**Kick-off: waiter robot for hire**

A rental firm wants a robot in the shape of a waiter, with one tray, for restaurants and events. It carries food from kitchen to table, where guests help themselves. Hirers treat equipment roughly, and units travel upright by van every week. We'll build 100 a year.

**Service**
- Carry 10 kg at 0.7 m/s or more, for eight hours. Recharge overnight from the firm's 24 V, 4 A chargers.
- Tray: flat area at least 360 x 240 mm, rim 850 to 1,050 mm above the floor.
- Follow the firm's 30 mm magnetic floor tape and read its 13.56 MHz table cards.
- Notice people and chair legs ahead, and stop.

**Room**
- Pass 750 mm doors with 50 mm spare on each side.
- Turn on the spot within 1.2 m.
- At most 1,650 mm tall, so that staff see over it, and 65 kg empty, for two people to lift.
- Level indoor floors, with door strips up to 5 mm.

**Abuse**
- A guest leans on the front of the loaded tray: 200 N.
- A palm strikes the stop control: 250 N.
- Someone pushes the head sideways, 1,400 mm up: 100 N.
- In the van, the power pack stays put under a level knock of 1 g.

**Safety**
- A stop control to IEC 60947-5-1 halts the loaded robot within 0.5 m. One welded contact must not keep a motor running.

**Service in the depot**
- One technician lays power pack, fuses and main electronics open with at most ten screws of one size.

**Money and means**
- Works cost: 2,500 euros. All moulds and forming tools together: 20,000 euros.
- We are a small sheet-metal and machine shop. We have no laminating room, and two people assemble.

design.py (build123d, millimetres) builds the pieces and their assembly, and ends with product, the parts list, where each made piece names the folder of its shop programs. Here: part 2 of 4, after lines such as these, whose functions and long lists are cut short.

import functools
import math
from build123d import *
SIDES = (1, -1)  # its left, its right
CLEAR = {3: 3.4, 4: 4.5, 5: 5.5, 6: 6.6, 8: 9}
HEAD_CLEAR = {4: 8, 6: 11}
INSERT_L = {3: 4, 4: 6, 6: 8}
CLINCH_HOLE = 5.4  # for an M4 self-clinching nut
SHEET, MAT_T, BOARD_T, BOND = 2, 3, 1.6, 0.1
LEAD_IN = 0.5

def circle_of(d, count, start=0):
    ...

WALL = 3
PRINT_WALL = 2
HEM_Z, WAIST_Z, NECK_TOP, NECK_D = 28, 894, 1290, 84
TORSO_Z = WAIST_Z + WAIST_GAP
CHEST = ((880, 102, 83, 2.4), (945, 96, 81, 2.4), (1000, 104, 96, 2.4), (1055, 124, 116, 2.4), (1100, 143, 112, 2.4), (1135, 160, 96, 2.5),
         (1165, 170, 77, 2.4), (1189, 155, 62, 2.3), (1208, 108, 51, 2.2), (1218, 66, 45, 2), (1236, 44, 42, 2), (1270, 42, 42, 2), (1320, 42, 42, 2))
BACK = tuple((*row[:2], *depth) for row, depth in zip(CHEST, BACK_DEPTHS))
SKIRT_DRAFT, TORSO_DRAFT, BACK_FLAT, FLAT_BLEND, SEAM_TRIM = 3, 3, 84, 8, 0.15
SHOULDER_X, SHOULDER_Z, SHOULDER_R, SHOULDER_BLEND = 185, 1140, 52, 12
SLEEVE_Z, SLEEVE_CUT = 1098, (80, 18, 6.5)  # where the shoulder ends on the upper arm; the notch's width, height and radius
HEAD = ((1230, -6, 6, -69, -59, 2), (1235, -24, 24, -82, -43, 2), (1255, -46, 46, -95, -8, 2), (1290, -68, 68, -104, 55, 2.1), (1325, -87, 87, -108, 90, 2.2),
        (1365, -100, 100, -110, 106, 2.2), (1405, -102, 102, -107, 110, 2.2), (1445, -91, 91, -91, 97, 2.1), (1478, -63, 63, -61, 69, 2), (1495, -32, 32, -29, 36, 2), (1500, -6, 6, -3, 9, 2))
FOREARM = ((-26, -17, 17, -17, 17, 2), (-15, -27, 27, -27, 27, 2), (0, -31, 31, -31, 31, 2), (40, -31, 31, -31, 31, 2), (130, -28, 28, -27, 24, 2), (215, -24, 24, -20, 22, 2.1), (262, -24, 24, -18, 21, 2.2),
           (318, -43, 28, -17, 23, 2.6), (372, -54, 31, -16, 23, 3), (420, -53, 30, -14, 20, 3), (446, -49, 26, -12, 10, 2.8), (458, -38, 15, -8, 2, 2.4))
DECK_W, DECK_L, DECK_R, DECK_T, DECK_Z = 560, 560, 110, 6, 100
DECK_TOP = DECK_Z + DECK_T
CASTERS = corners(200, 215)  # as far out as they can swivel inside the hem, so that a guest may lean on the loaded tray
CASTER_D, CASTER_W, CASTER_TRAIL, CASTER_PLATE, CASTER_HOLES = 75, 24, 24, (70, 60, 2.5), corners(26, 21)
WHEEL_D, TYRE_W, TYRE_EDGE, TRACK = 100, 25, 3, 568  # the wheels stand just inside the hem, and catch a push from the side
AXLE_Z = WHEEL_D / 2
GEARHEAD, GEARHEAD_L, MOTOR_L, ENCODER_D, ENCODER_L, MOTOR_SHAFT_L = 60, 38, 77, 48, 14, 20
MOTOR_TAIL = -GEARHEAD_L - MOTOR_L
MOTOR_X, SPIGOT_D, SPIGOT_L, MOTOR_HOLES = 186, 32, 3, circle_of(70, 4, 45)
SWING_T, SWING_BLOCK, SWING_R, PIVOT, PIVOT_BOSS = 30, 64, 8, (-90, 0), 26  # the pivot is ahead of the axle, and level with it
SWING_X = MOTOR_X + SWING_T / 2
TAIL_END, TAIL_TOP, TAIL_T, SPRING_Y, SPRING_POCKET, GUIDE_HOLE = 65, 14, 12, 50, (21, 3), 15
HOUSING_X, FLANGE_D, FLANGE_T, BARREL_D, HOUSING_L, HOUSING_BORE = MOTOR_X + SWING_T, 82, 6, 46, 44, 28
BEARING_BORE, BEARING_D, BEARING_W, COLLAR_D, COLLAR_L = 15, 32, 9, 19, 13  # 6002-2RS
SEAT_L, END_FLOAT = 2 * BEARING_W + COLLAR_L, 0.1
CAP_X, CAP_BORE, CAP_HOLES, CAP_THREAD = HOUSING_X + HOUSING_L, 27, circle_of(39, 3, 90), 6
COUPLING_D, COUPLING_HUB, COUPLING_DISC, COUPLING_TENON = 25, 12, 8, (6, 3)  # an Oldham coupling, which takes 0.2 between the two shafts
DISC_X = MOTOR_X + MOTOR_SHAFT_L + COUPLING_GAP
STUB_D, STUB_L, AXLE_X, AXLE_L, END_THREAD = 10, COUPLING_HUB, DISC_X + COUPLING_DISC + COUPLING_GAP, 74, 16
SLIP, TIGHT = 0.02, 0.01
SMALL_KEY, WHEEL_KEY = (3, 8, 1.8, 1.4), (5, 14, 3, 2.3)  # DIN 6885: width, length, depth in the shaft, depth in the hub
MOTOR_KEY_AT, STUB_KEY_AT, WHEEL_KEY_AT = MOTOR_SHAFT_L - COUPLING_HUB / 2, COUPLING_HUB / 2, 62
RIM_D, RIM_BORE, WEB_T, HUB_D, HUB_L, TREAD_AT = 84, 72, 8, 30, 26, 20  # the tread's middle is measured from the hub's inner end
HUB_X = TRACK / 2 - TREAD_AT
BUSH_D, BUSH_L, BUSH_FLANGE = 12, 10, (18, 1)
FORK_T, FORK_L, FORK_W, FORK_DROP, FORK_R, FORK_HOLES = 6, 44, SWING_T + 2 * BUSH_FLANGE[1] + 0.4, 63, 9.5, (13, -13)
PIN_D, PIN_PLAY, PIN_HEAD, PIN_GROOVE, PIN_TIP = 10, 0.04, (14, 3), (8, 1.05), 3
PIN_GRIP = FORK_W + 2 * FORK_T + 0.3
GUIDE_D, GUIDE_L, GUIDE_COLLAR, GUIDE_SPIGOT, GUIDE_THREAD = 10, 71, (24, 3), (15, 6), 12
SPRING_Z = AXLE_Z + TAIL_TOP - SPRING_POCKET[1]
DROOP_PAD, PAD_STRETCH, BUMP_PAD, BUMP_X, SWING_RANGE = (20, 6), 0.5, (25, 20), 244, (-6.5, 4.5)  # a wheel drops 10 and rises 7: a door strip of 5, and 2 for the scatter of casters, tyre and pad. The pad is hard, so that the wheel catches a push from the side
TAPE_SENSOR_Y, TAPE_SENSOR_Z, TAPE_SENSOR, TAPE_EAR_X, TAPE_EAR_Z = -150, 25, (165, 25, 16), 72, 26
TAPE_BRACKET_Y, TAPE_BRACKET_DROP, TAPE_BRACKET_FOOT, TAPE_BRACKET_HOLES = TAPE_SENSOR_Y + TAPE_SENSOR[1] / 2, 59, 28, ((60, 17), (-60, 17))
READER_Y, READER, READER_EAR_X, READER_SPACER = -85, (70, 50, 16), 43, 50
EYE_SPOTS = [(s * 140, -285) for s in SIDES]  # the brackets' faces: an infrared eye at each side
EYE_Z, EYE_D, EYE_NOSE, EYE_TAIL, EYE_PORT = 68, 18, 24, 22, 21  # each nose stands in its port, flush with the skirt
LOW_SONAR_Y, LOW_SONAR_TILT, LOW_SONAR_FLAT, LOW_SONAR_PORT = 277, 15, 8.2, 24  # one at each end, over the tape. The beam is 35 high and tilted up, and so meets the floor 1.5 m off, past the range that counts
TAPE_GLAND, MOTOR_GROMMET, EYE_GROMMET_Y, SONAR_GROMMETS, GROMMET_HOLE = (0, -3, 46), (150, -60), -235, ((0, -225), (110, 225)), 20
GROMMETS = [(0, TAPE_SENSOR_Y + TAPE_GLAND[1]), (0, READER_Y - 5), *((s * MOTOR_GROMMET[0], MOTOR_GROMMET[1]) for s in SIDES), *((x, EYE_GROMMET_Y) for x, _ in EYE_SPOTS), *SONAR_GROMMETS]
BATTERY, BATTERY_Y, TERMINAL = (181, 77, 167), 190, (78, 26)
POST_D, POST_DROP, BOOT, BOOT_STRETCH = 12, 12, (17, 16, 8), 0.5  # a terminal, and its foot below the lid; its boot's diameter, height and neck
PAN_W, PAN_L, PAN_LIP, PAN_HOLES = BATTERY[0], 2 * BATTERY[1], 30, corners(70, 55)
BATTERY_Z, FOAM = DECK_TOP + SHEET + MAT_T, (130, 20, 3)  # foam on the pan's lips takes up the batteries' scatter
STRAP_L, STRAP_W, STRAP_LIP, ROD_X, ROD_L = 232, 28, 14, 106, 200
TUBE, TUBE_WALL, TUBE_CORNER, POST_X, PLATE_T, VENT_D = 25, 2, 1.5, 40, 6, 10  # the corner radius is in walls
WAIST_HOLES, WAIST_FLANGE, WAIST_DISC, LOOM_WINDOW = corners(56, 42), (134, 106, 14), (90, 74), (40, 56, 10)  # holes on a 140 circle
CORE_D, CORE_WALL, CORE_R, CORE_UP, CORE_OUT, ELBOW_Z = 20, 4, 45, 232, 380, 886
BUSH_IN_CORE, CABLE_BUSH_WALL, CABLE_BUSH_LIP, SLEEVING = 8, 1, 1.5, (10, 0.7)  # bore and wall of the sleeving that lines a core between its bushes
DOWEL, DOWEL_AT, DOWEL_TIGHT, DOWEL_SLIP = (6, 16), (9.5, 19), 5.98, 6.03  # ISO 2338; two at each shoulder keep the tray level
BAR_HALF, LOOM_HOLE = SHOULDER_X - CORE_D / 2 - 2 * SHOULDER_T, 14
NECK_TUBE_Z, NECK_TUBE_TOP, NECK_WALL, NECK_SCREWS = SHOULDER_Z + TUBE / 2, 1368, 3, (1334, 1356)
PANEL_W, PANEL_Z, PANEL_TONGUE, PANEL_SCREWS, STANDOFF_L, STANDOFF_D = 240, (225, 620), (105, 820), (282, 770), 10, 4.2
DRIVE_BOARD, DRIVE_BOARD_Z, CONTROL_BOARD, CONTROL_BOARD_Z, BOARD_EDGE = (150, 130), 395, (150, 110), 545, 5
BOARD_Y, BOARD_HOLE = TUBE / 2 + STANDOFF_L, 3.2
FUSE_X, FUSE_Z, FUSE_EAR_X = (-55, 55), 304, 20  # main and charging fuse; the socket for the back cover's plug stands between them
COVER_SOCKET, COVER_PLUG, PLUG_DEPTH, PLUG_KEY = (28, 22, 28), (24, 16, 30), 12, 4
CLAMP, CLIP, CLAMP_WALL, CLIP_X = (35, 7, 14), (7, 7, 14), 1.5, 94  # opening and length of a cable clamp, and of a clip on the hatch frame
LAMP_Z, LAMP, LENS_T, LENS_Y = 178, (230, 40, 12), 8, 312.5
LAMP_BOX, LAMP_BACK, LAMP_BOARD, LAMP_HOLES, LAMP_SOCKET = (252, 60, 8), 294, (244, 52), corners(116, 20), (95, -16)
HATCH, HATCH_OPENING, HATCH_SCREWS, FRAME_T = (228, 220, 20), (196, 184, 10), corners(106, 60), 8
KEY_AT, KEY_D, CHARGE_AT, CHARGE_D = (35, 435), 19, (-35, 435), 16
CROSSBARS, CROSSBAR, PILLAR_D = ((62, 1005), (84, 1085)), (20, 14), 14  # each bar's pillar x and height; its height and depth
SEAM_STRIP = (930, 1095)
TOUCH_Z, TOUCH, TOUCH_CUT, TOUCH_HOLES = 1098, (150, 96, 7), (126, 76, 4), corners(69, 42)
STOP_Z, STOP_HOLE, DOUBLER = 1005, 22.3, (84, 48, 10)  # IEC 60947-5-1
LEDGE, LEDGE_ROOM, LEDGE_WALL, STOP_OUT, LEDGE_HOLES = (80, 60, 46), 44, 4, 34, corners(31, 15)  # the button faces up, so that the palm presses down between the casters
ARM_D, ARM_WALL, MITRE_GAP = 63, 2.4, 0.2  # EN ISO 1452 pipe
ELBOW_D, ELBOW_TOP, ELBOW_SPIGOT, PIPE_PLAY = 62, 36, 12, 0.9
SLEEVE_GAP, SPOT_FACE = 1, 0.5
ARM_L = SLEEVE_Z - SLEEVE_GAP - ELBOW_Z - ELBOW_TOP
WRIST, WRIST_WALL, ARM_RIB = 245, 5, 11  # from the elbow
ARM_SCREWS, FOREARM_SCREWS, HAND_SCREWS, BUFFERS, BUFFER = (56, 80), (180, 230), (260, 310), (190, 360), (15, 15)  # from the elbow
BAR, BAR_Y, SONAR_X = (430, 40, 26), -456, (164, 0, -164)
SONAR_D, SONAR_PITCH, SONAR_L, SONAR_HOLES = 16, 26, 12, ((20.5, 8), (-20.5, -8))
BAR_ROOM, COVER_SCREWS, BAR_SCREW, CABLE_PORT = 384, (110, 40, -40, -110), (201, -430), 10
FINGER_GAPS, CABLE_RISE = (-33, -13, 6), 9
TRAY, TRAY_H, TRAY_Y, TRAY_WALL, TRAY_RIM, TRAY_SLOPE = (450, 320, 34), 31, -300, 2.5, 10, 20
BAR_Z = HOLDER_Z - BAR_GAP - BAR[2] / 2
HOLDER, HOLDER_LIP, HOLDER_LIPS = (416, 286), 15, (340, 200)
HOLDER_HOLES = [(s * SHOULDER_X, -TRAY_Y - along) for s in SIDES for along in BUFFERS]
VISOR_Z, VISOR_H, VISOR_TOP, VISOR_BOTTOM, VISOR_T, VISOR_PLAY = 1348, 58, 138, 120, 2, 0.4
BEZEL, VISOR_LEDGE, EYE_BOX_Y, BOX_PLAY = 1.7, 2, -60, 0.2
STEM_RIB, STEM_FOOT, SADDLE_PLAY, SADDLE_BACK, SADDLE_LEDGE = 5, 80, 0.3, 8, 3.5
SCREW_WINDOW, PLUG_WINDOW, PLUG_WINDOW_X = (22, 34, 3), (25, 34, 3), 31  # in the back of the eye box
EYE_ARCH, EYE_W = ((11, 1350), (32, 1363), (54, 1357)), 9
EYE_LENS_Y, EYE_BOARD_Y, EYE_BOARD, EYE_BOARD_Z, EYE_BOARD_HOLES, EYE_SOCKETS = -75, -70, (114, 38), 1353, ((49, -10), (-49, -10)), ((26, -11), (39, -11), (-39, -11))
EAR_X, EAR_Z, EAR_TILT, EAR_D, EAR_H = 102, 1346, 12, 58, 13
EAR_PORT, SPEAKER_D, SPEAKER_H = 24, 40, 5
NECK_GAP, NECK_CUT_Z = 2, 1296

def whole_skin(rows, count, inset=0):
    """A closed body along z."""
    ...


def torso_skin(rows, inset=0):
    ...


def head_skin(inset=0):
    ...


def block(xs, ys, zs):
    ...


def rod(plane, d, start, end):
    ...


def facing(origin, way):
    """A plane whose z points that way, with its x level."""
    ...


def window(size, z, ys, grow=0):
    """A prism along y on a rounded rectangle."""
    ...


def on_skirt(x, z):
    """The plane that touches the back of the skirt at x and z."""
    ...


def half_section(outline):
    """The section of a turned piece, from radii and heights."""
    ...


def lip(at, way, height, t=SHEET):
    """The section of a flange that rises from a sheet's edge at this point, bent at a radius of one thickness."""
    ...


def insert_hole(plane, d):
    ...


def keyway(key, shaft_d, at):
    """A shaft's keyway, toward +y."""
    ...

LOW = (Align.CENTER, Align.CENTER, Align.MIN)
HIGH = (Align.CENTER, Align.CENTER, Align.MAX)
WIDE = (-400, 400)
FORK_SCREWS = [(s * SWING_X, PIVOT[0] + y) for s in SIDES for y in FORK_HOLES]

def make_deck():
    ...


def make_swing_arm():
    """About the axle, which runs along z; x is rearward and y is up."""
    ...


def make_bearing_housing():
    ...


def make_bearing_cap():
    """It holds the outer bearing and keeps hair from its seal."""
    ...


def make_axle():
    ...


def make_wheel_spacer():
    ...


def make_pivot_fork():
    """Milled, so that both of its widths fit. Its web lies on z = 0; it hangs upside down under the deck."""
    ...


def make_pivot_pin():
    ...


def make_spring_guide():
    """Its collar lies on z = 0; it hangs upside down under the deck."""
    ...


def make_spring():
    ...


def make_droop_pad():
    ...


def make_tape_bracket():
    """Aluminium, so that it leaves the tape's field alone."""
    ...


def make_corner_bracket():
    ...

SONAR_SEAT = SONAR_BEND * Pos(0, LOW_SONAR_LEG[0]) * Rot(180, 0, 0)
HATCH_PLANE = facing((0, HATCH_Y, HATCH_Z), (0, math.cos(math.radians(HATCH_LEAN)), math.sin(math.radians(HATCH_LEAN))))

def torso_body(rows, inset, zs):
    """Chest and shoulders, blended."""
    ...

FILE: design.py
SLEEVE_NOTCHES = [(s * SHOULDER_X, SLEEVE_Z - SLEEVE_CUT[1] / 2) for s in SIDES]


def torso_half(rows):
    with BuildPart() as half:
        add(torso_body(rows, 0, (TORSO_Z, NECK_TOP)))
        add(block(WIDE, (-10, SEAM_TRIM), (0, 1500)), mode=Mode.SUBTRACT)
        add(torso_body(rows, WALL, (TORSO_Z - 10, NECK_TOP + 10)), mode=Mode.SUBTRACT)
        with BuildSketch(facing((0, -5, 0), (0, 1, 0))):
            with Locations(*SLEEVE_NOTCHES):
                RectangleRounded(*SLEEVE_CUT)
        extrude(amount=SHOULDER_R, mode=Mode.SUBTRACT)
    return half.part


def make_torso_front():
    return torso_half(CHEST)


BACK_SCREWS = [(s * x, z) for x, z in CROSSBARS for s in SIDES]
BACK_HOLES = {STOP_HOLE: [(0, STOP_Z)], CLEAR[4]: BACK_SCREWS + [(x, STOP_Z + z) for x, z in LEDGE_HOLES], CLEAR[3]: [(x, TOUCH_Z + z) for x, z in TOUCH_HOLES]}


def make_torso_back():
    with BuildPart() as back:
        add(torso_half(BACK))
        add(window(TOUCH_CUT, TOUCH_Z, (50, 100)), mode=Mode.SUBTRACT)
        add([rod(facing((x, 0, z), (0, 1, 0)), d, 50, 100) for d, spots in BACK_HOLES.items() for x, z in spots], mode=Mode.SUBTRACT)
    return back.part


def make_stop_doubler():
    """Bonded behind the stop ledge, so that the wall bears a blow of the palm. The button's leads pass its middle."""
    with BuildPart() as doubler:
        with BuildSketch():
            RectangleRounded(*DOUBLER)
        extrude(amount=WALL)
        Hole(STOP_HOLE / 2)
        with Locations(*LEDGE_HOLES):
            Hole(CLEAR[4] / 2)
    return doubler.part


def make_stop_ledge():
    """It carries the stop button. Its open side lies on the torso's back, and lets a spanner in to the nut before that."""
    wide, deep, high = LEDGE
    floor, top = STOP_Z - high / 2, STOP_Z + high / 2
    with BuildPart() as ledge:
        add(block((-wide / 2, wide / 2), (BACK_FLAT, BACK_FLAT + deep), (floor, top)))
        fillet(ledge.edges().filter_by(Axis.Z).group_by(Axis.Y)[-1], 12)
        add(block((-LEDGE_ROOM / 2, LEDGE_ROOM / 2), (BACK_FLAT - 1, BACK_FLAT + deep - LEDGE_WALL), (floor + LEDGE_WALL, top - 2 * WALL)), mode=Mode.SUBTRACT)
        add(rod(Plane(origin=(0, BACK_FLAT + STOP_OUT, top)), STOP_HOLE, -3 * WALL, 1), mode=Mode.SUBTRACT)
        add([insert_hole(facing((x, BACK_FLAT, STOP_Z + z), (0, -1, 0)), 4) for x, z in LEDGE_HOLES], mode=Mode.SUBTRACT)
    return ledge.part


def make_chest_frame():
    """Bonded into the front half. Its lips locate the back half, and its pillars take that half's screws."""
    high, deep = CROSSBAR
    front, back = TUBE / 2 + deep, WALL - BACK_FLAT
    with BuildPart() as frame:
        add(block(WIDE, (-7, front), SEAM_STRIP))
        add(torso_skin(CHEST, WALL + 4.5), mode=Mode.SUBTRACT)
        add([block(WIDE, (TUBE / 2, front), (z - high / 2, z + high / 2)) for _, z in CROSSBARS])
        add(torso_skin(CHEST, WALL + BOND), mode=Mode.INTERSECT)
        add(block(WIDE, (-10, 0), (SEAM_STRIP[0] - 5, SEAM_STRIP[1] + 5)) - torso_skin(CHEST, WALL + 1.5), mode=Mode.SUBTRACT)
        add([rod(facing((x, 0, z), (0, 1, 0)), PILLAR_D, back, TUBE / 2) for x, z in BACK_SCREWS])
        add([insert_hole(facing((x, back, z), (0, -1, 0)), 4) for x, z in BACK_SCREWS], mode=Mode.SUBTRACT)
        add([insert_hole(facing((s * POST_X, TUBE / 2, z), (0, -1, 0)), 6) for s in SIDES for _, z in CROSSBARS], mode=Mode.SUBTRACT)
    return frame.part


# ======== Arms, sensor bar and tray

SCREW_SEAT = CORE_D / 2 + 4  # from the core's axis to the seat of a shell's screw


def sunk_screw(axis, seat):
    return rod(axis, CLEAR[4], 0, 50) + rod(axis, HEAD_CLEAR[4], seat, 50)


def make_upper_arm():
    with BuildPart() as arm:
        Cylinder(ARM_D / 2, ARM_L, align=LOW)
        Hole(ARM_D / 2 - ARM_WALL)
        add([sunk_screw(facing((0, 0, z - ELBOW_TOP), (0, 1, 0)), ARM_D / 2 - SPOT_FACE) for z in ARM_SCREWS], mode=Mode.SUBTRACT)
    return arm.part


def make_elbow():
    """It meets the forearm in a mitre; its spigot and rib carry the upper arm."""
    r, bore, rib_top = ELBOW_D / 2, ARM_D - 2 * ARM_WALL, ARM_SCREWS[1] + 6
    room, spigot = r - PRINT_WALL, (bore - PIPE_PLAY) / 2
    with BuildPart() as part:
        with BuildSketch(Plane.XZ):
            with BuildLine():
                CenterArc((0, 0), r, -90, 90)
                Polyline((r, 0), (r, ELBOW_TOP), (spigot, ELBOW_TOP), (spigot, ELBOW_TOP + ELBOW_SPIGOT - 1), (spigot - 1, ELBOW_TOP + ELBOW_SPIGOT), (spigot - PRINT_WALL, ELBOW_TOP + ELBOW_SPIGOT),
                         (spigot - PRINT_WALL, ELBOW_TOP - PRINT_WALL), (room, ELBOW_TOP - 2 * PRINT_WALL), (room, 0))
                CenterArc((0, 0), room, -90, 90)
                Line((0, -room), (0, -r))
            make_face()
        revolve(axis=Axis.Z)
        add(block((-ARM_RIB / 2, ARM_RIB / 2), (CORE_D / 2, r), (ELBOW_TOP, rib_top)) & rod(Plane.XY, bore, 0, rib_top))
        add([rod(facing((0, 0, z), (0, 1, 0)), CLEAR[4], 0, r) for z in ARM_SCREWS], mode=Mode.SUBTRACT)
        split(bisect_by=facing((0, 0, MITRE_GAP), (0, 1, 1)))
    return part.part


def arm_shell(zs, room, screws):
    """A length of forearm or hand, about the elbow; z runs forward and y is up. It slides over the core."""
    with BuildPart() as shell:
        add(whole_skin(FOREARM, 34))
        add(block(WIDE, WIDE, zs), mode=Mode.INTERSECT)
        add((whole_skin(FOREARM, 34, PRINT_WALL) & room) - block((-ARM_RIB / 2, ARM_RIB / 2), (-50, 0), (min(*screws, WRIST) - 7, max(*screws, WRIST) + 7)), mode=Mode.SUBTRACT)
        add([rod(Plane(origin=(0, 0.2, 0)), CORE_D + 0.4, 50, CORE_OUT), *(rod(facing((0, 0, z), (0, 1, 0)), BUFFER[0] + 3, 0, 50) for z in BUFFERS)], mode=Mode.SUBTRACT)
        add([sunk_screw(facing((0, 0, z), (0, -1, 0)), SCREW_SEAT) for z in screws], mode=Mode.SUBTRACT)
    return shell.part


def make_forearm():
    with BuildPart() as arm:
        add(arm_shell((-50, WRIST), block(WIDE, WIDE, (-50, WRIST - WRIST_WALL)), FOREARM_SCREWS))
        split(bisect_by=facing((0, 0, MITRE_GAP), (0, -1, 1)))
    return arm.part


@functools.cache
def make_left_hand():
    """Palm up; the fingers carry the sensor bar."""
    step, seat = -BAR_Y - BAR[1] - SHEET - 0.3, BAR_Z - BAR[2] / 2 - ELBOW_Z
    with BuildPart() as room:  # gabled
        with BuildSketch(Plane.YZ):
            Polygon((-30, WRIST + WRIST_WALL), (36, WRIST + WRIST_WALL), (36, step - 37), (3, step - 4), (-30, step - 37), align=None)
        extrude(amount=100, both=True)
    with BuildPart() as hand:
        add(arm_shell((WRIST + MITRE_GAP, 500), room.part, HAND_SCREWS))
        add([block(WIDE, (seat, 100), (step, 500)), *(block((x - 1, x + 1), WIDE, (step + 2, 500)) for x in FINGER_GAPS)], mode=Mode.SUBTRACT)
        add([rod(Plane(origin=(0, CABLE_RISE, 0)), CABLE_PORT, step - 25, step + 1), sunk_screw(facing((BAR_SCREW[0] - SHOULDER_X, 0, -BAR_SCREW[1]), (0, -1, 0)), 4 - seat)], mode=Mode.SUBTRACT)
    return hand.part


def make_right_hand():
    with BuildPart() as hand:
        add(make_left_hand())
        mirror(about=Plane.YZ, mode=Mode.REPLACE)
    return hand.part


def make_sensor_bar():
    """Its face lies on y = 0, and it is open at the back."""
    length, deep, high = BAR
    with BuildPart() as bar:
        Box(length, deep, high, align=(Align.CENTER, Align.MIN, Align.CENTER))
        fillet(bar.edges().filter_by(Axis.Z), 11)
        fillet(bar.faces().sort_by(Axis.Z)[0].edges().filter_by(lambda e: e.center().Y < deep - 1), 2)
        add(block((-BAR_ROOM / 2, BAR_ROOM / 2), (PRINT_WALL, deep), (2 - high / 2, high / 2 - 2)), mode=Mode.SUBTRACT)
        bosses = [(facing((x + u, 0, v), (0, 1, 0)), 5.5, 1.7, SONAR_L) for x in SONAR_X for u, v in SONAR_HOLES] + [(facing((x, 0, 0), (0, 1, 0)), 7, 2.3, deep) for x in COVER_SCREWS]
        add([rod(axis, d, 1, top) for axis, d, _, top in bosses])
        add([rod(axis, pilot, top - 9, top) for axis, _, pilot, top in bosses], mode=Mode.SUBTRACT)
        add([rod(facing((x + s * SONAR_PITCH / 2, 0, 0), (0, 1, 0)), SONAR_D + 0.4, 0, SONAR_L) for x in SONAR_X for s in SIDES], mode=Mode.SUBTRACT)
        add([insert_hole(facing((s * BAR_SCREW[0], BAR_SCREW[1] - BAR_Y, -high / 2), (0, 0, -1)), 4) for s in SIDES], mode=Mode.SUBTRACT)
    return bar.part


def make_bar_cover():
    with BuildPart() as cover:
        with BuildSketch():
            RectangleRounded(BAR_ROOM + 14, BAR[2], 3)
        extrude(amount=SHEET)
        with Locations(*[(x, 0) for x in COVER_SCREWS]):
            Hole(1.6)
        with Locations(*[(s * SHOULDER_X, ELBOW_Z + CABLE_RISE - BAR_Z) for s in SIDES]):
            Hole(CABLE_PORT / 2)
    return cover.part


def make_tray_holder():
    with BuildPart() as holder:
        with BuildSketch():
            RectangleRounded(*HOLDER, 30)
        extrude(amount=SHEET)
        with Locations(*HOLDER_HOLES):
            Hole(CLEAR[4] / 2)
        for s in SIDES:
            extrude(lip((0, s * HOLDER[1] / 2), (0, s), HOLDER_LIP), HOLDER_LIPS[0] / 2, both=True)
            extrude(lip((s * HOLDER[0] / 2, 0), (s, 0), HOLDER_LIP), HOLDER_LIPS[1] / 2, both=True)
        fillet(holder.edges().group_by(Axis.Z)[-1].group_by(SortBy.LENGTH)[0], 6)
    return holder.part


def make_tray_mat():
    with BuildPart() as mat:
        with BuildSketch():
            RectangleRounded(HOLDER[0] - 8, HOLDER[1] - 8, 26)
        extrude(amount=MAT_T)
        with Locations(*HOLDER_HOLES):
            Hole(5)
    return mat.part


def tray_body(inset, margin=0):
    """The dish with a slab for its rim: the underside, or with an inset the top side."""
    rim_z, lean = TRAY_H - TRAY_WALL + inset, math.tan(math.radians(TRAY_SLOPE))
    top = TRAY_RIM + inset * math.tan(math.radians(45 - TRAY_SLOPE / 2))
    with BuildPart() as body:
        with BuildSketch(Plane.XY.offset(rim_z)):
            RectangleRounded(TRAY[0] - 2 * top, TRAY[1] - 2 * top, TRAY[2] - top)
        extrude(amount=inset - rim_z, taper=TRAY_SLOPE)
        fillet(body.edges().group_by(Axis.Z)[0], 7 - inset)
        with BuildSketch(Plane.XY.offset(rim_z)):
            RectangleRounded(TRAY[0] + 2 * margin, TRAY[1] + 2 * margin, TRAY[2])
        extrude(amount=TRAY_WALL)
        fillet(body.faces().filter_by(Plane.XY).sort_by(Axis.Z)[1].inner_wires()[0].edges(), 3 + inset)
    return body.part


def make_tray():
    with BuildPart() as tray:
        add(tray_body(0))
        add(tray_body(TRAY_WALL, 5), mode=Mode.SUBTRACT)
    return tray.part


# ======== Head, built about the floor under the body's axis

def visor_outline(grow=0):
    top, bottom, half = VISOR_TOP / 2 + grow, VISOR_BOTTOM / 2 + grow, VISOR_H / 2 + grow
    with BuildSketch(Plane.XZ.shift_origin((0, 0, VISOR_Z))) as outline:
        Polygon((-bottom, -half), (bottom, -half), (top, half), (-top, half), align=None)
        low, high = outline.vertices().group_by(Axis.Y)
        fillet(high, 10 + grow)
        fillet(outline.vertices().group_by(Axis.Y)[0], 20 + grow)
    return outline.sketch


def eye_outlines(grow=0):
    with BuildSketch(Plane.XZ) as outline:
        for s in SIDES:
            SlotArc(Edge.make_three_point_arc(*[(s * x, z) for x, z in EYE_ARCH]), EYE_W + 2 * grow)
    return outline.sketch


def forward(outline):
    return Compound([Solid.extrude(face, (0, -130, 0)) for face in outline.faces()])


def ear_plane(s):
    return facing((s * EAR_X, 0, EAR_Z), (s * math.cos(math.radians(EAR_TILT)), 0, -math.sin(math.radians(EAR_TILT))))


def make_head():
    """In one piece; the eye box closes its window."""
    with BuildPart() as head:
        add(head_skin())
        add(head_skin(WALL), mode=Mode.SUBTRACT)
        add(forward(visor_outline()), mode=Mode.SUBTRACT)
        add([rod(Plane.XY, NECK_D + 2 * NECK_GAP, HEAD[0][0] - 1, NECK_CUT_Z), *(rod(ear_plane(s), EAR_PORT, -20, 0) for s in SIDES)], mode=Mode.SUBTRACT)
    return head.part


EYE_BOARD_SEATS = [facing((x, EYE_BOARD_Y, EYE_BOARD_Z + z), (0, -1, 0)) for x, z in EYE_BOARD_HOLES]


def make_eye_box():
    """Bonded into the head's window. It frames the visor and carries the eye board. Two ribs lead to a saddle, whose ledge rests on the neck tube.
    Screws and leads pass its back wall, and are reached from the front before the eye board goes in."""
    floor, top, back = VISOR_Z - VISOR_H / 2 + 3, VISOR_Z + VISOR_H / 2 - 2, EYE_BOX_Y - 1
    cheek, face, ledge = TUBE / 2 + SADDLE_PLAY, -TUBE / 2, TUBE / 2 - SADDLE_LEDGE
    half, middle = cheek + STEM_RIB, sum(NECK_SCREWS) / 2
    with BuildPart() as box:
        add(forward(visor_outline(-BOX_PLAY)))
        add(head_skin(), mode=Mode.INTERSECT)
        add(block(WIDE, (EYE_BOX_Y, 1), (0, 1600)), mode=Mode.SUBTRACT)
        add(forward(visor_outline(-BEZEL)) - head_skin(VISOR_T + BOND), mode=Mode.SUBTRACT)
        add(forward(visor_outline(-BEZEL - VISOR_LEDGE)) & block(WIDE, (-200, EYE_BOX_Y - PRINT_WALL), (0, 1600)), mode=Mode.SUBTRACT)
        add([window(SCREW_WINDOW, middle, (EYE_BOARD_Y, 0)), *(window(PLUG_WINDOW, middle, (EYE_BOARD_Y, 0)).translate((s * PLUG_WINDOW_X, 0, 0)) for s in SIDES)], mode=Mode.SUBTRACT)
        add([rod(seat, 8, EYE_BOARD_Y - EYE_BOX_Y, 0) for seat in EYE_BOARD_SEATS])
        with BuildSketch(Plane.XY.offset(floor)):
            Polygon((-STEM_FOOT / 2, back), (STEM_FOOT / 2, back), (half, face), (-half, face), align=None)
        extrude(amount=STEM_RIB)
        add([block((-half, half), (face - STEM_RIB, SADDLE_BACK), (floor, top)), *(block((x, x + STEM_RIB), (back, face), (floor, top)) for x in (-half, cheek))])
        add([block((-cheek, cheek), (face, TUBE), (floor, NECK_TUBE_TOP + CABLE_BUSH_LIP)), block((-ledge, ledge), (-ledge, TUBE), (floor, top))], mode=Mode.SUBTRACT)
        chamfer(box.edges().filter_by(lambda e: abs(e.center().Z - floor) < 0.01 and abs(e.center().X) < cheek + 0.01 and e.center().Y > face - 0.01), 1)
        add([*(insert_hole(seat, 3) for seat in EYE_BOARD_SEATS), *(rod(facing((0, face, z), (0, -1, 0)), CLEAR[4], 0, STEM_RIB) for z in NECK_SCREWS)], mode=Mode.SUBTRACT)
    return box.part


def make_visor():
    with BuildPart() as visor:
        add(forward(visor_outline(-BEZEL - VISOR_PLAY)))
        add(head_skin(), mode=Mode.INTERSECT)
        add(head_skin(VISOR_T), mode=Mode.SUBTRACT)
        add(forward(eye_outlines()), mode=Mode.SUBTRACT)
    return visor.part


def make_eye_lens():
    """Two arches that lead the lamps' light out through the visor, on one bridge."""
    with BuildPart() as lens:
        add(forward(eye_outlines(-BOX_PLAY)))
        add(head_skin(), mode=Mode.INTERSECT)
        add(block(WIDE, (EYE_LENS_Y, 1), (0, 1600)), mode=Mode.SUBTRACT)
        add(window((2 * EYE_ARCH[2][0] - 6, 20, 4), EYE_ARCH[2][1], (EYE_LENS_Y - 2, EYE_LENS_Y)))
    return lens.part


@functools.cache
def make_left_ear():
    """A domed grille over the speaker, about its own axis; its foot follows the head."""
    r, seat = EAR_D / 2, SPEAKER_D / 2 + BOND
    with BuildPart() as ear:
        with BuildSketch(Plane.XZ):
            with BuildLine():
                Polyline((0, EAR_H), (0, EAR_H - 3), (seat - 2, EAR_H - 6), (seat - 2, 2), (seat, 2), (seat, -3), (r - 4, -4), (r - 4, -r), (r, -r), (r, 3))
                shoulder = JernArc((r, 3), (0, 1), 5, 68)
                TangentArc(shoulder @ 1, (0, EAR_H), tangent=shoulder % 1)
            make_face()
        revolve(axis=Axis.Z)
        with Locations(*circle_of(12, 6), *circle_of(26, 12)):
            Hole(1.25)
        add(ear_plane(1).location.inverse() * head_skin(-BOND), mode=Mode.SUBTRACT)
    return ear.part


def make_right_ear():
    with BuildPart() as ear:
        add(make_left_ear())
        mirror(about=Plane.YZ, mode=Mode.REPLACE)
    return ear.part



CAP_HEADS = {3: (5.5, 2.5), 4: (7, 3), 5: (8.5, 4), 6: (10, 5), 8: (13, 6)}  # ISO 4762: across the head, across the socket
BUTTON_HEADS = {3: (5.7, 1.65, 2), 4: (7.6, 2.2, 2.5), 6: (10.5, 3.3, 4)}  # ISO 7380: across, high, socket
NUTS = {6: (10, 5.2), 8: (13, 6.8)}  # ISO 4032: across the flats, high


def hexagon(flats, z=0):
    with BuildSketch(Plane.XY.offset(z)) as sketch:
        RegularPolygon(flats / 2, 6, major_radius=False)
    return sketch.sketch


@functools.cache
def make_cap_screw(d, length):
    head, socket = CAP_HEADS[d]
    with BuildPart() as screw:
        revolve(half_section([(0, -length), (0.38 * d, -length), (d / 2, 0.12 * d - length), (d / 2, 0), (head / 2, 0), (head / 2, 0.9 * d), (0.45 * head, d), (0, d)]), Axis.Z)
        extrude(hexagon(socket, d), -0.55 * d, mode=Mode.SUBTRACT)
    return screw.part


@functools.cache
def make_button_screw(d, length):
    head, high, socket = BUTTON_HEADS[d]
    with BuildPart() as screw:
        with BuildSketch(Plane.XZ):
            with BuildLine():
                Polyline((0.6 * socket, high), (0, high), (0, -length), (0.38 * d, -length), (d / 2, 0.12 * d - length), (d / 2, 0), (head / 2, 0), (head / 2, 0.15 * high))
                RadiusArc((head / 2, 0.15 * high), (0.6 * socket, high), -0.6 * head)
            make_face()
        revolve(axis=Axis.Z)
        extrude(hexagon(socket, high), -0.6 * high, mode=Mode.SUBTRACT)
    return screw.part


def make_tapping_screw(d, length, head, high):
    with BuildPart() as screw:
        revolve(half_section([(0, -length), (0.1 * d, -length), (d / 2, 0.8 * d - length), (d / 2, 0), (head / 2, 0), (head / 2, 0.55 * high), (0.33 * head, high), (0, high)]), Axis.Z)
        with Locations((0, 0, high)):
            Box(0.55 * head, 0.5, high / 2, align=HIGH, mode=Mode.SUBTRACT)
            Box(0.5, 0.55 * head, high / 2, align=HIGH, mode=Mode.SUBTRACT)
    return screw.part


def make_set_screw(d, length):
    with BuildPart() as screw:
        Cylinder(d / 2, length, align=HIGH)
        extrude(hexagon(d / 2), -d / 2, mode=Mode.SUBTRACT)
    return screw.part


def make_nut(d, flats, high):
    with BuildPart() as nut:
        extrude(hexagon(flats), high)
        Hole(d / 2)
    return nut.part


def make_lock_nut(d):
    flats, high = NUTS[d]
    with BuildPart() as nut:
        extrude(hexagon(flats), high)
        with Locations((0, 0, high)):
            Cone(0.47 * flats, 0.4 * flats, 0.3 * d, align=LOW)
        Hole(d / 2)
    return nut.part


def make_ring(bore, outside, z0, z1):
    """A washer, insert, standoff or bearing ring."""
    with BuildPart() as ring:
        add(rod(Plane.XY, outside, z0, z1))
        Hole(bore / 2)
    return ring.part


def make_insert(d):
    return make_ring(d, d + 1, -INSERT_L[d], 0)


def make_clinch_nut():
    with BuildPart() as nut:
        revolve(half_section([(2, -0.9), (CLINCH_HOLE / 2, -0.9), (CLINCH_HOLE / 2, 0), (3.95, 0), (3.95, 2), (2, 2)]), Axis.Z)
    return nut.part


def make_battery_rod():
    with BuildPart() as stud:
        Cylinder(3, ROD_L, align=HIGH)
    return stud.part


def make_pivot_clip():
    with BuildPart() as clip:
        Cylinder(8, 1, align=LOW)
        Hole(PIN_GROOVE[0] / 2)
        add(block((0, 10), (-3.25, 3.25), (0, 1)), mode=Mode.SUBTRACT)
    return clip.part


def make_pivot_bush():
    with BuildPart() as bush:
        revolve(half_section([(PIN_D / 2, -BUSH_L), (BUSH_D / 2, -BUSH_L), (BUSH_D / 2, 0), (BUSH_FLANGE[0] / 2, 0), (BUSH_FLANGE[0] / 2, BUSH_FLANGE[1]), (PIN_D / 2, BUSH_FLANGE[1])]), Axis.Z)
    return bush.part


def make_key(key, shaft_d):
    with BuildPart() as part:
        add(keyway(key, shaft_d, 0))
    return part.part


def make_gearmotor():
    """Gearhead, motor and encoder in one unit; the encoder's magnet sits on the rotor's tail, under the cap. The face lies on z = 0, and the leads leave toward -x."""
    tail = MOTOR_TAIL
    with BuildPart() as motor:
        with BuildSketch():
            RectangleRounded(GEARHEAD, GEARHEAD, 4)
        extrude(amount=-GEARHEAD_L)
        add([rod(Plane.XY, SPIGOT_D - SLIP, 0, SPIGOT_L), rod(Plane.XY, GEARHEAD - 2, tail, -GEARHEAD_L), rod(Plane.XY, GEARHEAD - 0.4, tail, tail + 16)])
        add([rod(facing((0, 0, tail + 8), (0, s, 0)), 11, 0, GEARHEAD / 2 + 2) for s in SIDES])  # brush caps
        add(rod(facing((0, 0, tail + 26), (-1, 0, 0)), 10, 0, GEARHEAD / 2 + 5))  # strain relief
        add([rod(Plane.XY, STUB_D + 0.1, -15, SPIGOT_L), *(rod(Plane(origin=(x, y, 0)), 5, -12, 0) for x, y in MOTOR_HOLES)], mode=Mode.SUBTRACT)
        add([rod(Plane.XY, ENCODER_D, tail - ENCODER_L, tail), block((-ENCODER_D / 2 - 5, 0), (-7, 7), (tail - 10, tail - 3))])
        fillet(motor.edges().sort_by(Axis.Z)[0], 3)
    return motor.part


def make_gearmotor_shaft():
    with BuildPart() as shaft:
        add(rod(Plane.XY, STUB_D - SLIP, -14.9, MOTOR_SHAFT_L))
        chamfer(shaft.edges().sort_by(Axis.Z)[-1], LEAD_IN)
        add(keyway((SMALL_KEY[0] - 2 * TIGHT, *SMALL_KEY[1:]), STUB_D, MOTOR_KEY_AT), mode=Mode.SUBTRACT)  # P9
    return shaft.part


def hub_keyway(key, bore, z0, z1):
    return block((-key[0] / 2, key[0] / 2), (0, bore / 2 + key[3]), (z0, z1))


def make_coupling():
    """One hub. Its tenon stands below z = 0, along x; the set screw faces the key."""
    wide, high = COUPLING_TENON
    with BuildPart() as hub:
        Cylinder(COUPLING_D / 2, COUPLING_HUB, align=LOW)
        add(rod(Plane.XY, COUPLING_D, -high, 0) & block(WIDE, (-wide / 2, wide / 2), (-high, 0)))
        Hole(STUB_D / 2)
        chamfer(hub.faces().sort_by(Axis.Z)[-1].edges(), LEAD_IN)
        add([hub_keyway(SMALL_KEY, STUB_D, 0, COUPLING_HUB), rod(facing((0, 0, COUPLING_HUB / 2), (0, -1, 0)), 4, 0, COUPLING_D)], mode=Mode.SUBTRACT)
    return hub.part


def make_coupling_disc():
    """It floats between the hubs, on two slots that cross."""
    wide, deep = COUPLING_TENON[0] + SLIP, COUPLING_TENON[1] + END_FLOAT
    with BuildPart() as disc:
        Cylinder(COUPLING_D / 2, COUPLING_DISC, align=LOW)
        Box(wide, COUPLING_D, deep, align=LOW, mode=Mode.SUBTRACT)
        with Locations((0, 0, COUPLING_DISC)):
            Box(COUPLING_D, wide, deep, align=HIGH, mode=Mode.SUBTRACT)
    return disc.part


def make_wheel_hub():
    """The aluminium centre of a drive wheel; its outer side is dished for the washer."""
    bore, boss, dish, rim, c = BEARING_BORE / 2, HUB_D / 2, RIM_BORE / 2, RIM_D / 2, LEAD_IN
    inner, web_in, web_out, outer = (TREAD_AT + size / 2 for size in (-TYRE_W, -WEB_T, WEB_T, TYRE_W))
    with BuildPart() as hub:
        revolve(half_section([(bore + c, 0), (boss, 0), (boss, web_in), (dish, web_in), (dish, inner), (rim, inner), (rim, outer), (dish, outer), (dish, web_out), (boss, web_out), (boss, HUB_L), (bore, HUB_L), (bore, c)]), Axis.Z)
        add(hub_keyway(WHEEL_KEY, BEARING_BORE, 0, HUB_L), mode=Mode.SUBTRACT)
    return hub.part


def make_tyre():
    """The drive wheel's flat tread."""
    with BuildPart() as tyre:
        with Locations((0, 0, TREAD_AT)):
            Cylinder(WHEEL_D / 2, TYRE_W)
        fillet(tyre.edges().filter_by(GeomType.CIRCLE), TYRE_EDGE)
        Hole(RIM_D / 2)
    return tyre.part


CASTER_DROP = DECK_Z - CASTER_D / 2


def make_caster_plate():
    with BuildPart() as plate:
        with BuildSketch():
            RectangleRounded(*CASTER_PLATE[:2], 6)
        extrude(amount=-CASTER_PLATE[2])
        with Locations(*CASTER_HOLES):
            Hole(CLEAR[6] / 2)
        revolve(half_section([(0, -1), (19, -1), (23, -7), (23, -10), (6, -10), (6, -17), (10, -17), (9, -20), (0, -20)]), Axis.Z)
    return plate.part


def make_caster_fork():
    inside = CASTER_W / 2 + 0.5
    with BuildPart() as fork:
        revolve(half_section([(6.05, -10.05), (24, -10.05), (24, -14), (22, -16.95), (6.05, -16.95)]), Axis.Z)
        with BuildSketch(Plane.YZ.offset(inside), Plane.YZ.offset(-inside - 2.5)):
            Polygon((-15, -16), (CASTER_TRAIL - 7, -CASTER_DROP - 5), (CASTER_TRAIL + 9, -CASTER_DROP), (16, -16), align=None)
            with Locations((CASTER_TRAIL, -CASTER_DROP)):
                Circle(9.5)
        extrude(amount=2.5)
        bolt = Plane.YZ.shift_origin((0, CASTER_TRAIL, -CASTER_DROP))
        add([rod(bolt, 8, -inside, inside), rod(bolt, 13, inside + 2.5, inside + 6), rod(bolt, 13, -inside - 6, -inside - 2.5)])
    return fork.part


def make_caster_wheel():
    half, r = CASTER_W / 2, CASTER_D / 2
    with BuildPart() as wheel:
        revolve(half_section([(4.05, -half), (11, -half), (13, -5), (26, -5), (28, -half), (r, -half), (r, half), (28, half), (26, 5), (13, 5), (11, half), (4.05, half)]), Axis.Z)
        fillet(wheel.edges().filter_by(GeomType.CIRCLE).group_by(SortBy.RADIUS)[-1], 6)
    return wheel.part


def make_bump_pad():
    """Close to the wheel, which props the robot through it when that leans to the side."""
    with BuildPart() as pad:
        Cylinder(BUMP_PAD[0] / 2, BUMP_PAD[1], align=HIGH)
        Cylinder(3, DECK_T, align=LOW)
    return pad.part


def make_grommet():
    r = GROMMET_HOLE / 2
    with BuildPart() as grommet:
        revolve(half_section([(r - 2, -3), (r - 0.5, -3), (r + 0.8, -0.5), (r + 0.8, 0), (r, 0), (r, DECK_T), (r + 2, DECK_T), (r + 2, DECK_T + 2), (r - 2, DECK_T + 2)]), Axis.Z)
    return grommet.part


def make_cable_bush(d, length):
    """Its flange lies on z = 0; the ribs that grip the bore are drawn smooth."""
    r, bore = d / 2, d / 2 - CABLE_BUSH_WALL
    with BuildPart() as bush:
        revolve(half_section([(bore, -length), (r, -length), (r, 0), (r + 1.8, 0), (r + 1.8, CABLE_BUSH_LIP), (r, CABLE_BUSH_LIP), (bore, CABLE_BUSH_LIP - CABLE_BUSH_WALL)]), Axis.Z)
    return bush.part


def make_head_bush():
    """Its flange lies on z = 0; the ribs that grip the tube are drawn smooth."""
    with BuildPart() as bush:
        for side, radius, amount in ((TUBE, TUBE_CORNER * NECK_WALL, CABLE_BUSH_LIP), (TUBE - 2 * NECK_WALL, (TUBE_CORNER - 1) * NECK_WALL, -5)):
            with BuildSketch():
                RectangleRounded(side, side, radius)
            extrude(amount=amount)
        Hole(LOOM_HOLE / 2)
    return bush.part


def make_arm_sleeving():
    """About the elbow. It keeps the cables from the burrs of the core's threads."""
    top, (bore, wall) = CORE_UP - BUSH_IN_CORE, SLEEVING
    with BuildPart() as sleeving:
        with BuildLine(Plane.YZ):
            FilletPolyline((0, top), (0, 0), (BUSH_IN_CORE - CORE_OUT, 0), radius=CORE_R)
        with BuildSketch(Plane.XY.offset(top)):
            Circle(bore / 2 + wall)
            Circle(bore / 2, mode=Mode.SUBTRACT)
        sweep()
    return sleeving.part


def make_waist_edging():
    """It lines the window in both waist plates; z = 0 is their joint."""
    with BuildPart() as edging:
        for grow, z0, z1 in ((0.8, -PLATE_T - 1.5, -PLATE_T), (0, -PLATE_T, PLATE_T), (2, PLATE_T, PLATE_T + 1.5)):
            with BuildSketch(Plane.XY.offset(z0)):
                RectangleRounded(LOOM_WINDOW[0] + 2 * grow, LOOM_WINDOW[1] + 2 * grow, LOOM_WINDOW[2] + grow)
                RectangleRounded(LOOM_WINDOW[0] - 3, LOOM_WINDOW[1] - 3, LOOM_WINDOW[2] - 1.5, mode=Mode.SUBTRACT)
            extrude(amount=z1 - z0)
    return edging.part


def make_cable_clamp(wide, high, length):
    """Its sticky base lies on z = 0, and the cables run along y."""
    with BuildPart() as clamp:
        with BuildSketch(Plane.XZ):
            with Locations((0, high / 2 + CLAMP_WALL)):
                RectangleRounded(wide + 2 * CLAMP_WALL, high + 2 * CLAMP_WALL, 1)
                Rectangle(wide, high, mode=Mode.SUBTRACT)
        extrude(amount=length / 2, both=True)
    return clamp.part


def make_tape_sensor():
    length, deep, high = TAPE_SENSOR
    with BuildPart() as sensor:
        Box(length, deep, high, align=LOW)
        with BuildSketch(Plane.XZ.shift_origin((0, 0, high))):
            Trapezoid(104, 18, 65, align=(Align.CENTER, Align.MIN))
        extrude(amount=deep / 2, both=True)
        add([block((-length / 2, length / 2), (deep / 2 - 3, deep / 2), (high, TAPE_EAR_Z + 7)), rod(Plane(origin=TAPE_GLAND), 12, -14, 0)])
        add([rod(facing((s * TAPE_EAR_X, 0, TAPE_EAR_Z), (0, 1, 0)), CLEAR[4], 0, deep) for s in SIDES], mode=Mode.SUBTRACT)
    return sensor.part


def make_card_reader():
    with BuildPart() as reader:
        with BuildSketch():
            RectangleRounded(*READER[:2], 5)
        extrude(amount=-READER[2])
        with BuildSketch():
            SlotCenterToCenter(2 * READER_EAR_X, 14)
        extrude(amount=-3)
        with Locations(*[(s * READER_EAR_X, 0) for s in SIDES]):
            Hole(CLEAR[4] / 2)
    return reader.part


def make_reader_spacer():
    with BuildPart() as spacer:
        extrude(hexagon(7), -READER_SPACER)
        Cylinder(2, 6, align=LOW)
        add(rod(Plane.XY.offset(-READER_SPACER), 4, 0, 10), mode=Mode.SUBTRACT)
    return spacer.part


def make_barrel_sensor():
    """An infrared eye. The bracket's front face lies on z = 0."""
    with BuildPart() as sensor:
        revolve(half_section([(0, -EYE_TAIL), (5, -EYE_TAIL), (EYE_D / 2, 4 - EYE_TAIL), (EYE_D / 2, EYE_NOSE), (7, EYE_NOSE), (7, EYE_NOSE - 1), (0, EYE_NOSE - 1)]), Axis.Z)
    return sensor.part

def make_low_sonar():
    """The flat shows how its beam lies."""
    with BuildPart() as sonar:
        add(make_barrel_sensor())
        split(bisect_by=Plane.YZ.offset(LOW_SONAR_FLAT), keep=Keep.BOTTOM)
    return sonar.part


def make_dowel():
    with BuildPart() as dowel:
        Cylinder(DOWEL[0] / 2, DOWEL[1], align=LOW)
        chamfer(dowel.edges().filter_by(GeomType.CIRCLE), LEAD_IN)
    return dowel.part


def make_battery():
    """Its terminals stand in the two top corners at +y."""
    with BuildPart() as battery:
        with BuildSketch():
            RectangleRounded(*BATTERY[:2], 4)
        extrude(amount=BATTERY[2])
        with Locations(*[(s * TERMINAL[0], TERMINAL[1], BATTERY[2] - POST_DROP) for s in SIDES]):
            Box(28, 28, POST_DROP, align=LOW, mode=Mode.SUBTRACT)
            Cylinder(POST_D / 2, 6, align=LOW)
            Cylinder(4, 10, align=LOW)
    return battery.part


def make_boot():
    """It is stretched over a battery's terminal, and the lead leaves through its neck."""
    (d, high, neck), bore = BOOT, (POST_D - BOOT_STRETCH) / 2
    with BuildPart() as boot:
        revolve(half_section([(bore, 0), (d / 2, 0), (d / 2, high - 4), (neck / 2, high), (neck / 2, high + 4), (2.2, high + 4), (2.2, high - 2), (bore, high - 5)]), Axis.Z)
    return boot.part


def make_battery_pad():
    """Squeezed by a third, to the gap that the pan's bends leave."""
    with BuildPart() as pad:
        Box(FOAM[0], FOAM[1], SHEET, align=LOW)
    return pad.part


def eared_block(*size):
    with BuildPart() as body:
        with BuildSketch():
            SlotCenterToCenter(2 * FUSE_EAR_X, 10)
        extrude(amount=BOARD_T)
        with Locations(*[(s * FUSE_EAR_X, 0) for s in SIDES]):
            Hole(CLEAR[3] / 2)
        Box(*size, align=LOW)
    return body.part


def make_fuse_holder():
    with BuildPart() as holder:
        add(eared_block(28, 26, 18))
        with Locations((0, 0, 18)):
            Box(19, 5, 8, align=HIGH, mode=Mode.SUBTRACT)
    return holder.part


def plug_outline(grow=0):
    """One corner is cut off, so that the plug goes in one way only."""
    with BuildSketch() as outline:
        Rectangle(COVER_PLUG[0] + grow, COVER_PLUG[1])
        chamfer(outline.vertices().sort_by_distance(COVER_PLUG[:2])[0], PLUG_KEY)
    return outline.sketch


def make_cover_socket():
    """It is the live half, and its contacts are sunk."""
    with BuildPart() as socket:
        add(eared_block(*COVER_SOCKET))
        extrude(Plane.XY.offset(COVER_SOCKET[2]) * plug_outline(), -PLUG_DEPTH, mode=Mode.SUBTRACT)
    return socket.part


def make_cover_plug():
    with BuildPart() as plug:
        extrude(plug_outline(4 * TIGHT), COVER_PLUG[2])
        chamfer(plug.faces().sort_by(Axis.Z)[0].edges(), LEAD_IN)
    return plug.part


def make_fuse():
    with BuildPart() as fuse:
        Box(19, 5 + 4 * TIGHT, 16, align=LOW)
    return fuse.part


def make_key_switch():
    r = KEY_D / 2
    with BuildPart() as switch:
        revolve(half_section([(0, -30), (r - 1.5, -30), (r - 1.5, -14), (r, -14), (r, 0), (r + 2, 0), (r + 1, 3), (0, 3)]), Axis.Z)
        with Locations((0, 0, 3)):
            Box(1.6, 8, 6, align=HIGH, mode=Mode.SUBTRACT)
    return switch.part


def make_charge_socket():
    """Its contacts are sunk, so that nothing bridges them."""
    r = CHARGE_D / 2
    with BuildPart() as socket:
        revolve(half_section([(0, -16), (r - 2, -16), (r - 2, -11), (r, -11), (r, 0), (r + 2, 0), (r + 2, 2), (r, 2), (r, 6), (0, 6)]), Axis.Z)
        with Locations(*[(x, y, 6) for x, y in circle_of(7, 3, 90)]):
            Hole(1.25, 9)
    return socket.part


def make_touch_panel():
    with BuildPart() as panel:
        with BuildSketch():
            RectangleRounded(*TOUCH[:2], 6)
        extrude(amount=TOUCH[2])
        chamfer(panel.edges().group_by(Axis.Z)[-1], 2)
        with Locations((0, 0, TOUCH[2])):
            Box(110, 64, 1.5, align=HIGH, mode=Mode.SUBTRACT)
        with BuildSketch():
            RectangleRounded(TOUCH_CUT[0] - 1, TOUCH_CUT[1] - 1, TOUCH_CUT[2])
        extrude(amount=-18)
        add([rod(Plane(origin=(x, y, 0)), 3, 0, 6) for x, y in TOUCH_HOLES], mode=Mode.SUBTRACT)
    return panel.part


def make_stop_button():
    with BuildPart() as button:
        revolve(half_section([(0, -40), (10, -40), (10, -14), (11, -14), (11, 0), (15, 0), (15, 7), (9, 9), (9, 14), (20, 16), (20, 26), (0, 26)]), Axis.Z)
        fillet(button.edges().sort_by(Axis.Z)[-1], 7)
    return button.part


def make_sonar():
    """A sender and a receiver on their board, whose front lies on z = 0."""
    with BuildPart() as sonar:
        Box(45, 20, BOARD_T, align=HIGH)
        with Locations(*SONAR_HOLES):
            Hole(1.2)
        with Locations(*[(s * SONAR_PITCH / 2, 0) for s in SIDES]):
            Cylinder(SONAR_D / 2, SONAR_L, align=LOW)
        Box(12, 6, 7, align=HIGH)
    return sonar.part


def make_speaker():
    with BuildPart() as speaker:
        revolve(half_section([(0, -SPEAKER_H - 3), (9, -SPEAKER_H - 3), (9, -SPEAKER_H), (SPEAKER_D / 2, -SPEAKER_H), (SPEAKER_D / 2, 0), (SPEAKER_D / 2 - 2.5, 0), (7, -3), (0, -2)]), Axis.Z)
    return speaker.part


def make_tray_buffer():
    """Its stud is cut to the core's wall, so that it leaves the cables alone."""
    with BuildPart() as buffer:
        Cylinder(BUFFER[0] / 2, BUFFER[1], align=LOW)
        Cylinder(2, CORE_WALL, align=HIGH)
        with Locations((0, 0, BUFFER[1])):
            Hole(2, 6)
    return buffer.part


# ======== Places

UP, DOWN, FRONT, REAR, LEFT, RIGHT = (0, 0, 1), (0, 0, -1), (0, -1, 0), (0, 1, 0), (1, 0, 0), (-1, 0, 0)
TURNED = Rot(0, 0, 180)  # what is built facing +y, brought to the front


def at(origin, way=UP):
    return facing(origin, way).location


def on_axle(s, x):
    return at((s * x, 0, AXLE_Z), (s, 0, 0))


def on_pivot(s, x, way=1):
    return at((s * x, PIVOT[0], AXLE_Z + PIVOT[1]), (s * way, 0, 0))


def under_deck(x, y, drop=0):
    return at((x, y, DECK_Z - drop), DOWN)


def elbow(s):
    return Pos(s * SHOULDER_X, 0, ELBOW_Z)


def motor_place(s):
    return on_axle(s, MOTOR_X) * Rot(0, 0, 90 - 90 * s)


def shaft_place(s):
    """A quarter turn from the axle, as the coupling's tenons cross."""
    return on_axle(s, MOTOR_X) * Rot(0, 0, 90)


def shoulder_place(s, x):
    return at((s * x, 0, SHOULDER_Z), (s, 0, 0))


def on_hatch(z):
    return HATCH_PLANE.offset(z).location


def sonar_place(x):
    return at((x, BAR_Y + SONAR_L, BAR_Z), FRONT)


BATTERY_PLACES = [Pos(0, BATTERY_Y - s * BATTERY[1] / 2, BATTERY_Z) * Rot(0, 0, 90 + 90 * s) for s in SIDES]
POST_PLACES = {s: [place * Pos(-s * TERMINAL[0], TERMINAL[1], BATTERY[2] - POST_DROP) for place in BATTERY_PLACES] for s in SIDES}  # plus, minus
LOW_SONAR_BRACKETS = [end * under_deck(0, -LOW_SONAR_Y) for end in (Location(), TURNED)]
LOW_SONAR_PLACES = [place * SONAR_SEAT for place in LOW_SONAR_BRACKETS]
PAD_PLACES = [at((x * (PAN_W / 2 + SHEET), BATTERY_Y + y * (PAN_L / 2 + SHEET), DECK_TOP + PAN_LIP - FOAM[1] / 2), (-x, -y, 0)) for x, y, _ in (LEFT, RIGHT, FRONT, REAR)]
DRIVE_BOARD_PLACE, CONTROL_BOARD_PLACE = at((0, BOARD_Y, DRIVE_BOARD_Z), REAR), at((0, BOARD_Y, CONTROL_BOARD_Z), REAR)
LAMP_BOARD_PLACE, EYE_BOARD_PLACE = at((0, BOARD_T - LAMP_BACK, LAMP_Z), FRONT), at((0, EYE_BOARD_Y, EYE_BOARD_Z), FRONT)
PANEL_PLACE, TOUCH_PLACE, STOP_PLACE = at((0, TUBE / 2, 0), REAR), at((0, BACK_FLAT, TOUCH_Z), REAR), at((0, BACK_FLAT + STOP_OUT, STOP_Z + LEDGE[2] / 2), UP)
FUSE_PLACES = [PANEL_PLACE * Pos(x, FUSE_Z, STANDOFF_L) for x in FUSE_X]
SOCKET_PLACE = PANEL_PLACE * Pos(0, FUSE_Z, STANDOFF_L)
PLUG_PLACE = SOCKET_PLACE * Pos(0, 0, COVER_SOCKET[2] - PLUG_DEPTH)
CLIP_PLACES = {s: on_hatch(-WALL - FRAME_T) * Pos(-s * CLIP_X, (HATCH[1] - CLIP[2]) / 2) * Rot(0, 180, 90 * s) for s in SIDES}  # they take the pull off the terminals of key switch and charging socket
STRAP_Z, COVER_Y, BAR_FLOOR = BATTERY_Z + BATTERY[2], BAR_Y + BAR[1], BAR_Z - BAR[2] / 2
FORK_OUT = SWING_X + FORK_W / 2 + FORK_T
COUPLING_PLACES = [shaft_place(s) * Pos(0, 0, MOTOR_SHAFT_L) * Rot(0, 180, 0) for s in SIDES] + [on_axle(s, AXLE_X) for s in SIDES]
BEARING_X = (CAP_X - SEAT_L, CAP_X - BEARING_W)
BEND, PLUG_REACH, POLE, HEADER_H = 3.3, 28, 2.54, 12  # cables: bend radius in diameters, rise from a board; a power socket's half pitch and height
NUT_SEAT = WALL + 0.1  # a panel nut bridges the hollow of the skirt's wall


if __name__ == "__main__":
    key_place, charge_place = on_skirt(*KEY_AT).location, on_skirt(*CHARGE_AT).location
    deck_screws = lambda spots: [under_deck(x, y, SHEET) for x, y in spots]
    eye_places = [at((x, y, EYE_Z), FRONT) for x, y in EYE_SPOTS]
    sensor_nuts = lambda places: [place * side for side in (Location(), at((0, 0, -SHEET), DOWN)) for place in places]
    copies = lambda piece, places: [place * piece for place in places]

    assembly = Compound(children=[
        Pos(0, 0, DECK_Z) * make_deck(),  # Deck-1
        *copies(make_grommet(), [Pos(x, y, DECK_Z) for x, y in GROMMETS]),  # Grommet
        *copies(make_caster_plate(), [Pos(x, y, DECK_Z) for x, y in CASTERS]),  # Caster plate
        *copies(make_caster_fork(), [Pos(x, y, DECK_Z) for x, y in CASTERS]),  # Caster fork
        *copies(make_caster_wheel(), [at((x, y + CASTER_TRAIL, CASTER_D / 2), LEFT) for x, y in CASTERS]),  # Caster wheel
        *copies(make_button_screw(6, 10), [under_deck(x + u, y + v, CASTER_PLATE[2]) for x, y in CASTERS for u, v in CASTER_HOLES]),  # Caster screw

        *copies(make_swing_arm(), [at((s * SWING_X, 0, AXLE_Z), LEFT) for s in SIDES]),  # Swing arm
        *copies(make_pivot_bush(), [on_pivot(s, SWING_X + w * SWING_T / 2, w) for s in SIDES for w in SIDES]),  # Pivot bush
        *copies(make_gearmotor(), [motor_place(s) for s in SIDES]),  # Gearmotor
        *copies(make_gearmotor_shaft(), [shaft_place(s) for s in SIDES]),  # Gearmotor shaft
        *copies(make_key(SMALL_KEY, STUB_D), [shaft_place(s) * Pos(0, 0, MOTOR_KEY_AT) for s in SIDES] + [on_axle(s, AXLE_X + STUB_KEY_AT) for s in SIDES]),  # Coupling key
        *copies(make_coupling(), COUPLING_PLACES),  # Coupling
        *copies(make_coupling_disc(), [on_axle(s, DISC_X) for s in SIDES]),  # Coupling disc
        *copies(make_set_screw(4, 5), [place * at((0, -(STUB_D - SLIP) / 2 - 5, COUPLING_HUB / 2), FRONT) for place in COUPLING_PLACES]),  # Coupling set screw
        *copies(make_axle(), [on_axle(s, AXLE_X) for s in SIDES]),  # Axle
        *copies(make_ring(BEARING_BORE, 20.4, 0, BEARING_W), [on_axle(s, x) for x in BEARING_X for s in SIDES]),  # Bearing inner ring
        *copies(make_ring(20.5, BEARING_D, 0, BEARING_W), [on_axle(s, x) for x in BEARING_X for s in SIDES]),  # Bearing outer ring
        *copies(make_bearing_housing(), [on_axle(s, HOUSING_X) for s in SIDES]),  # Bearing housing
        *copies(make_cap_screw(5, 45), [on_axle(s, HOUSING_X + FLANGE_T) * Pos(x, y) for s in SIDES for x, y in MOTOR_HOLES]),  # Motor screw
        *copies(make_bearing_cap(), [on_axle(s, CAP_X) for s in SIDES]),  # Bearing cap
        *copies(make_button_screw(3, 6), [on_axle(s, CAP_X + SHEET) * Pos(x, y) for s in SIDES for x, y in CAP_HOLES]),  # Bearing cap screw
        *copies(make_wheel_spacer(), [on_axle(s, CAP_X) for s in SIDES]),  # Wheel spacer
        *copies(make_key(WHEEL_KEY, BEARING_BORE), [on_axle(s, AXLE_X + WHEEL_KEY_AT) for s in SIDES]),  # Wheel key
        *copies(make_wheel_hub(), [on_axle(s, HUB_X) for s in SIDES]),  # Wheel hub
        *copies(make_tyre(), [on_axle(s, HUB_X) for s in SIDES]),  # Tyre
        *copies(make_ring(6.6, 22, 0, 2), [on_axle(s, HUB_X + HUB_L) for s in SIDES]),  # Wheel washer
        *copies(make_button_screw(6, 16), [on_axle(s, HUB_X + HUB_L + 2) for s in SIDES]),  # Wheel screw

        *copies(make_pivot_fork(), [under_deck(s * SWING_X, PIVOT[0]) for s in SIDES]),  # Pivot fork
        *copies(make_button_screw(6, 12), [under_deck(x, y, FORK_T) for x, y in FORK_SCREWS]),  # Fork screw
        *copies(make_pivot_pin(), [on_pivot(s, FORK_OUT, -1) for s in SIDES]),  # Pivot pin
        *copies(make_pivot_clip(), [on_pivot(s, FORK_OUT - PIN_GRIP, -1) * Rot(0, 0, 90) for s in SIDES]),  # Pivot clip
        *copies(make_spring_guide(), [under_deck(s * SWING_X, SPRING_Y) for s in SIDES]),  # Spring guide
        *copies(make_cap_screw(6, 12), [Pos(s * SWING_X, SPRING_Y, DECK_TOP) for s in SIDES] + [under_deck(s * SWING_X, SPRING_Y, GUIDE_L + 2) for s in SIDES]),  # Guide screw
        *copies(make_spring(), [Pos(s * SWING_X, SPRING_Y, SPRING_Z) for s in SIDES]),  # Spring
        *copies(make_droop_pad(), [Pos(s * SWING_X, SPRING_Y, DECK_Z - GUIDE_L) for s in SIDES]),  # Droop pad
        *copies(make_ring(6.6, 22, 0, 2), [under_deck(s * SWING_X, SPRING_Y, GUIDE_L) for s in SIDES]),  # Guide washer
        *copies(make_bump_pad(), [Pos(s * BUMP_X, 0, DECK_Z) for s in SIDES]),  # Bump pad

        under_deck(0, TAPE_BRACKET_Y + 2 * SHEET) * make_tape_bracket(),  # Tape bracket-1
        *copies(make_clinch_nut(), [at((s * TAPE_EAR_X, TAPE_BRACKET_Y + SHEET, TAPE_SENSOR_Z + TAPE_EAR_Z), REAR) for s in SIDES]),  # Clinch nut
        Pos(0, TAPE_SENSOR_Y, TAPE_SENSOR_Z) * make_tape_sensor(),  # Tape sensor-1
        *copies(make_button_screw(4, 8), [at((s * TAPE_EAR_X, TAPE_BRACKET_Y - 3, TAPE_SENSOR_Z + TAPE_EAR_Z), FRONT) for s in SIDES]),  # Tape sensor screw
        *copies(make_corner_bracket(), [under_deck(x, y + 2 * SHEET) for x, y in EYE_SPOTS]),  # Corner bracket
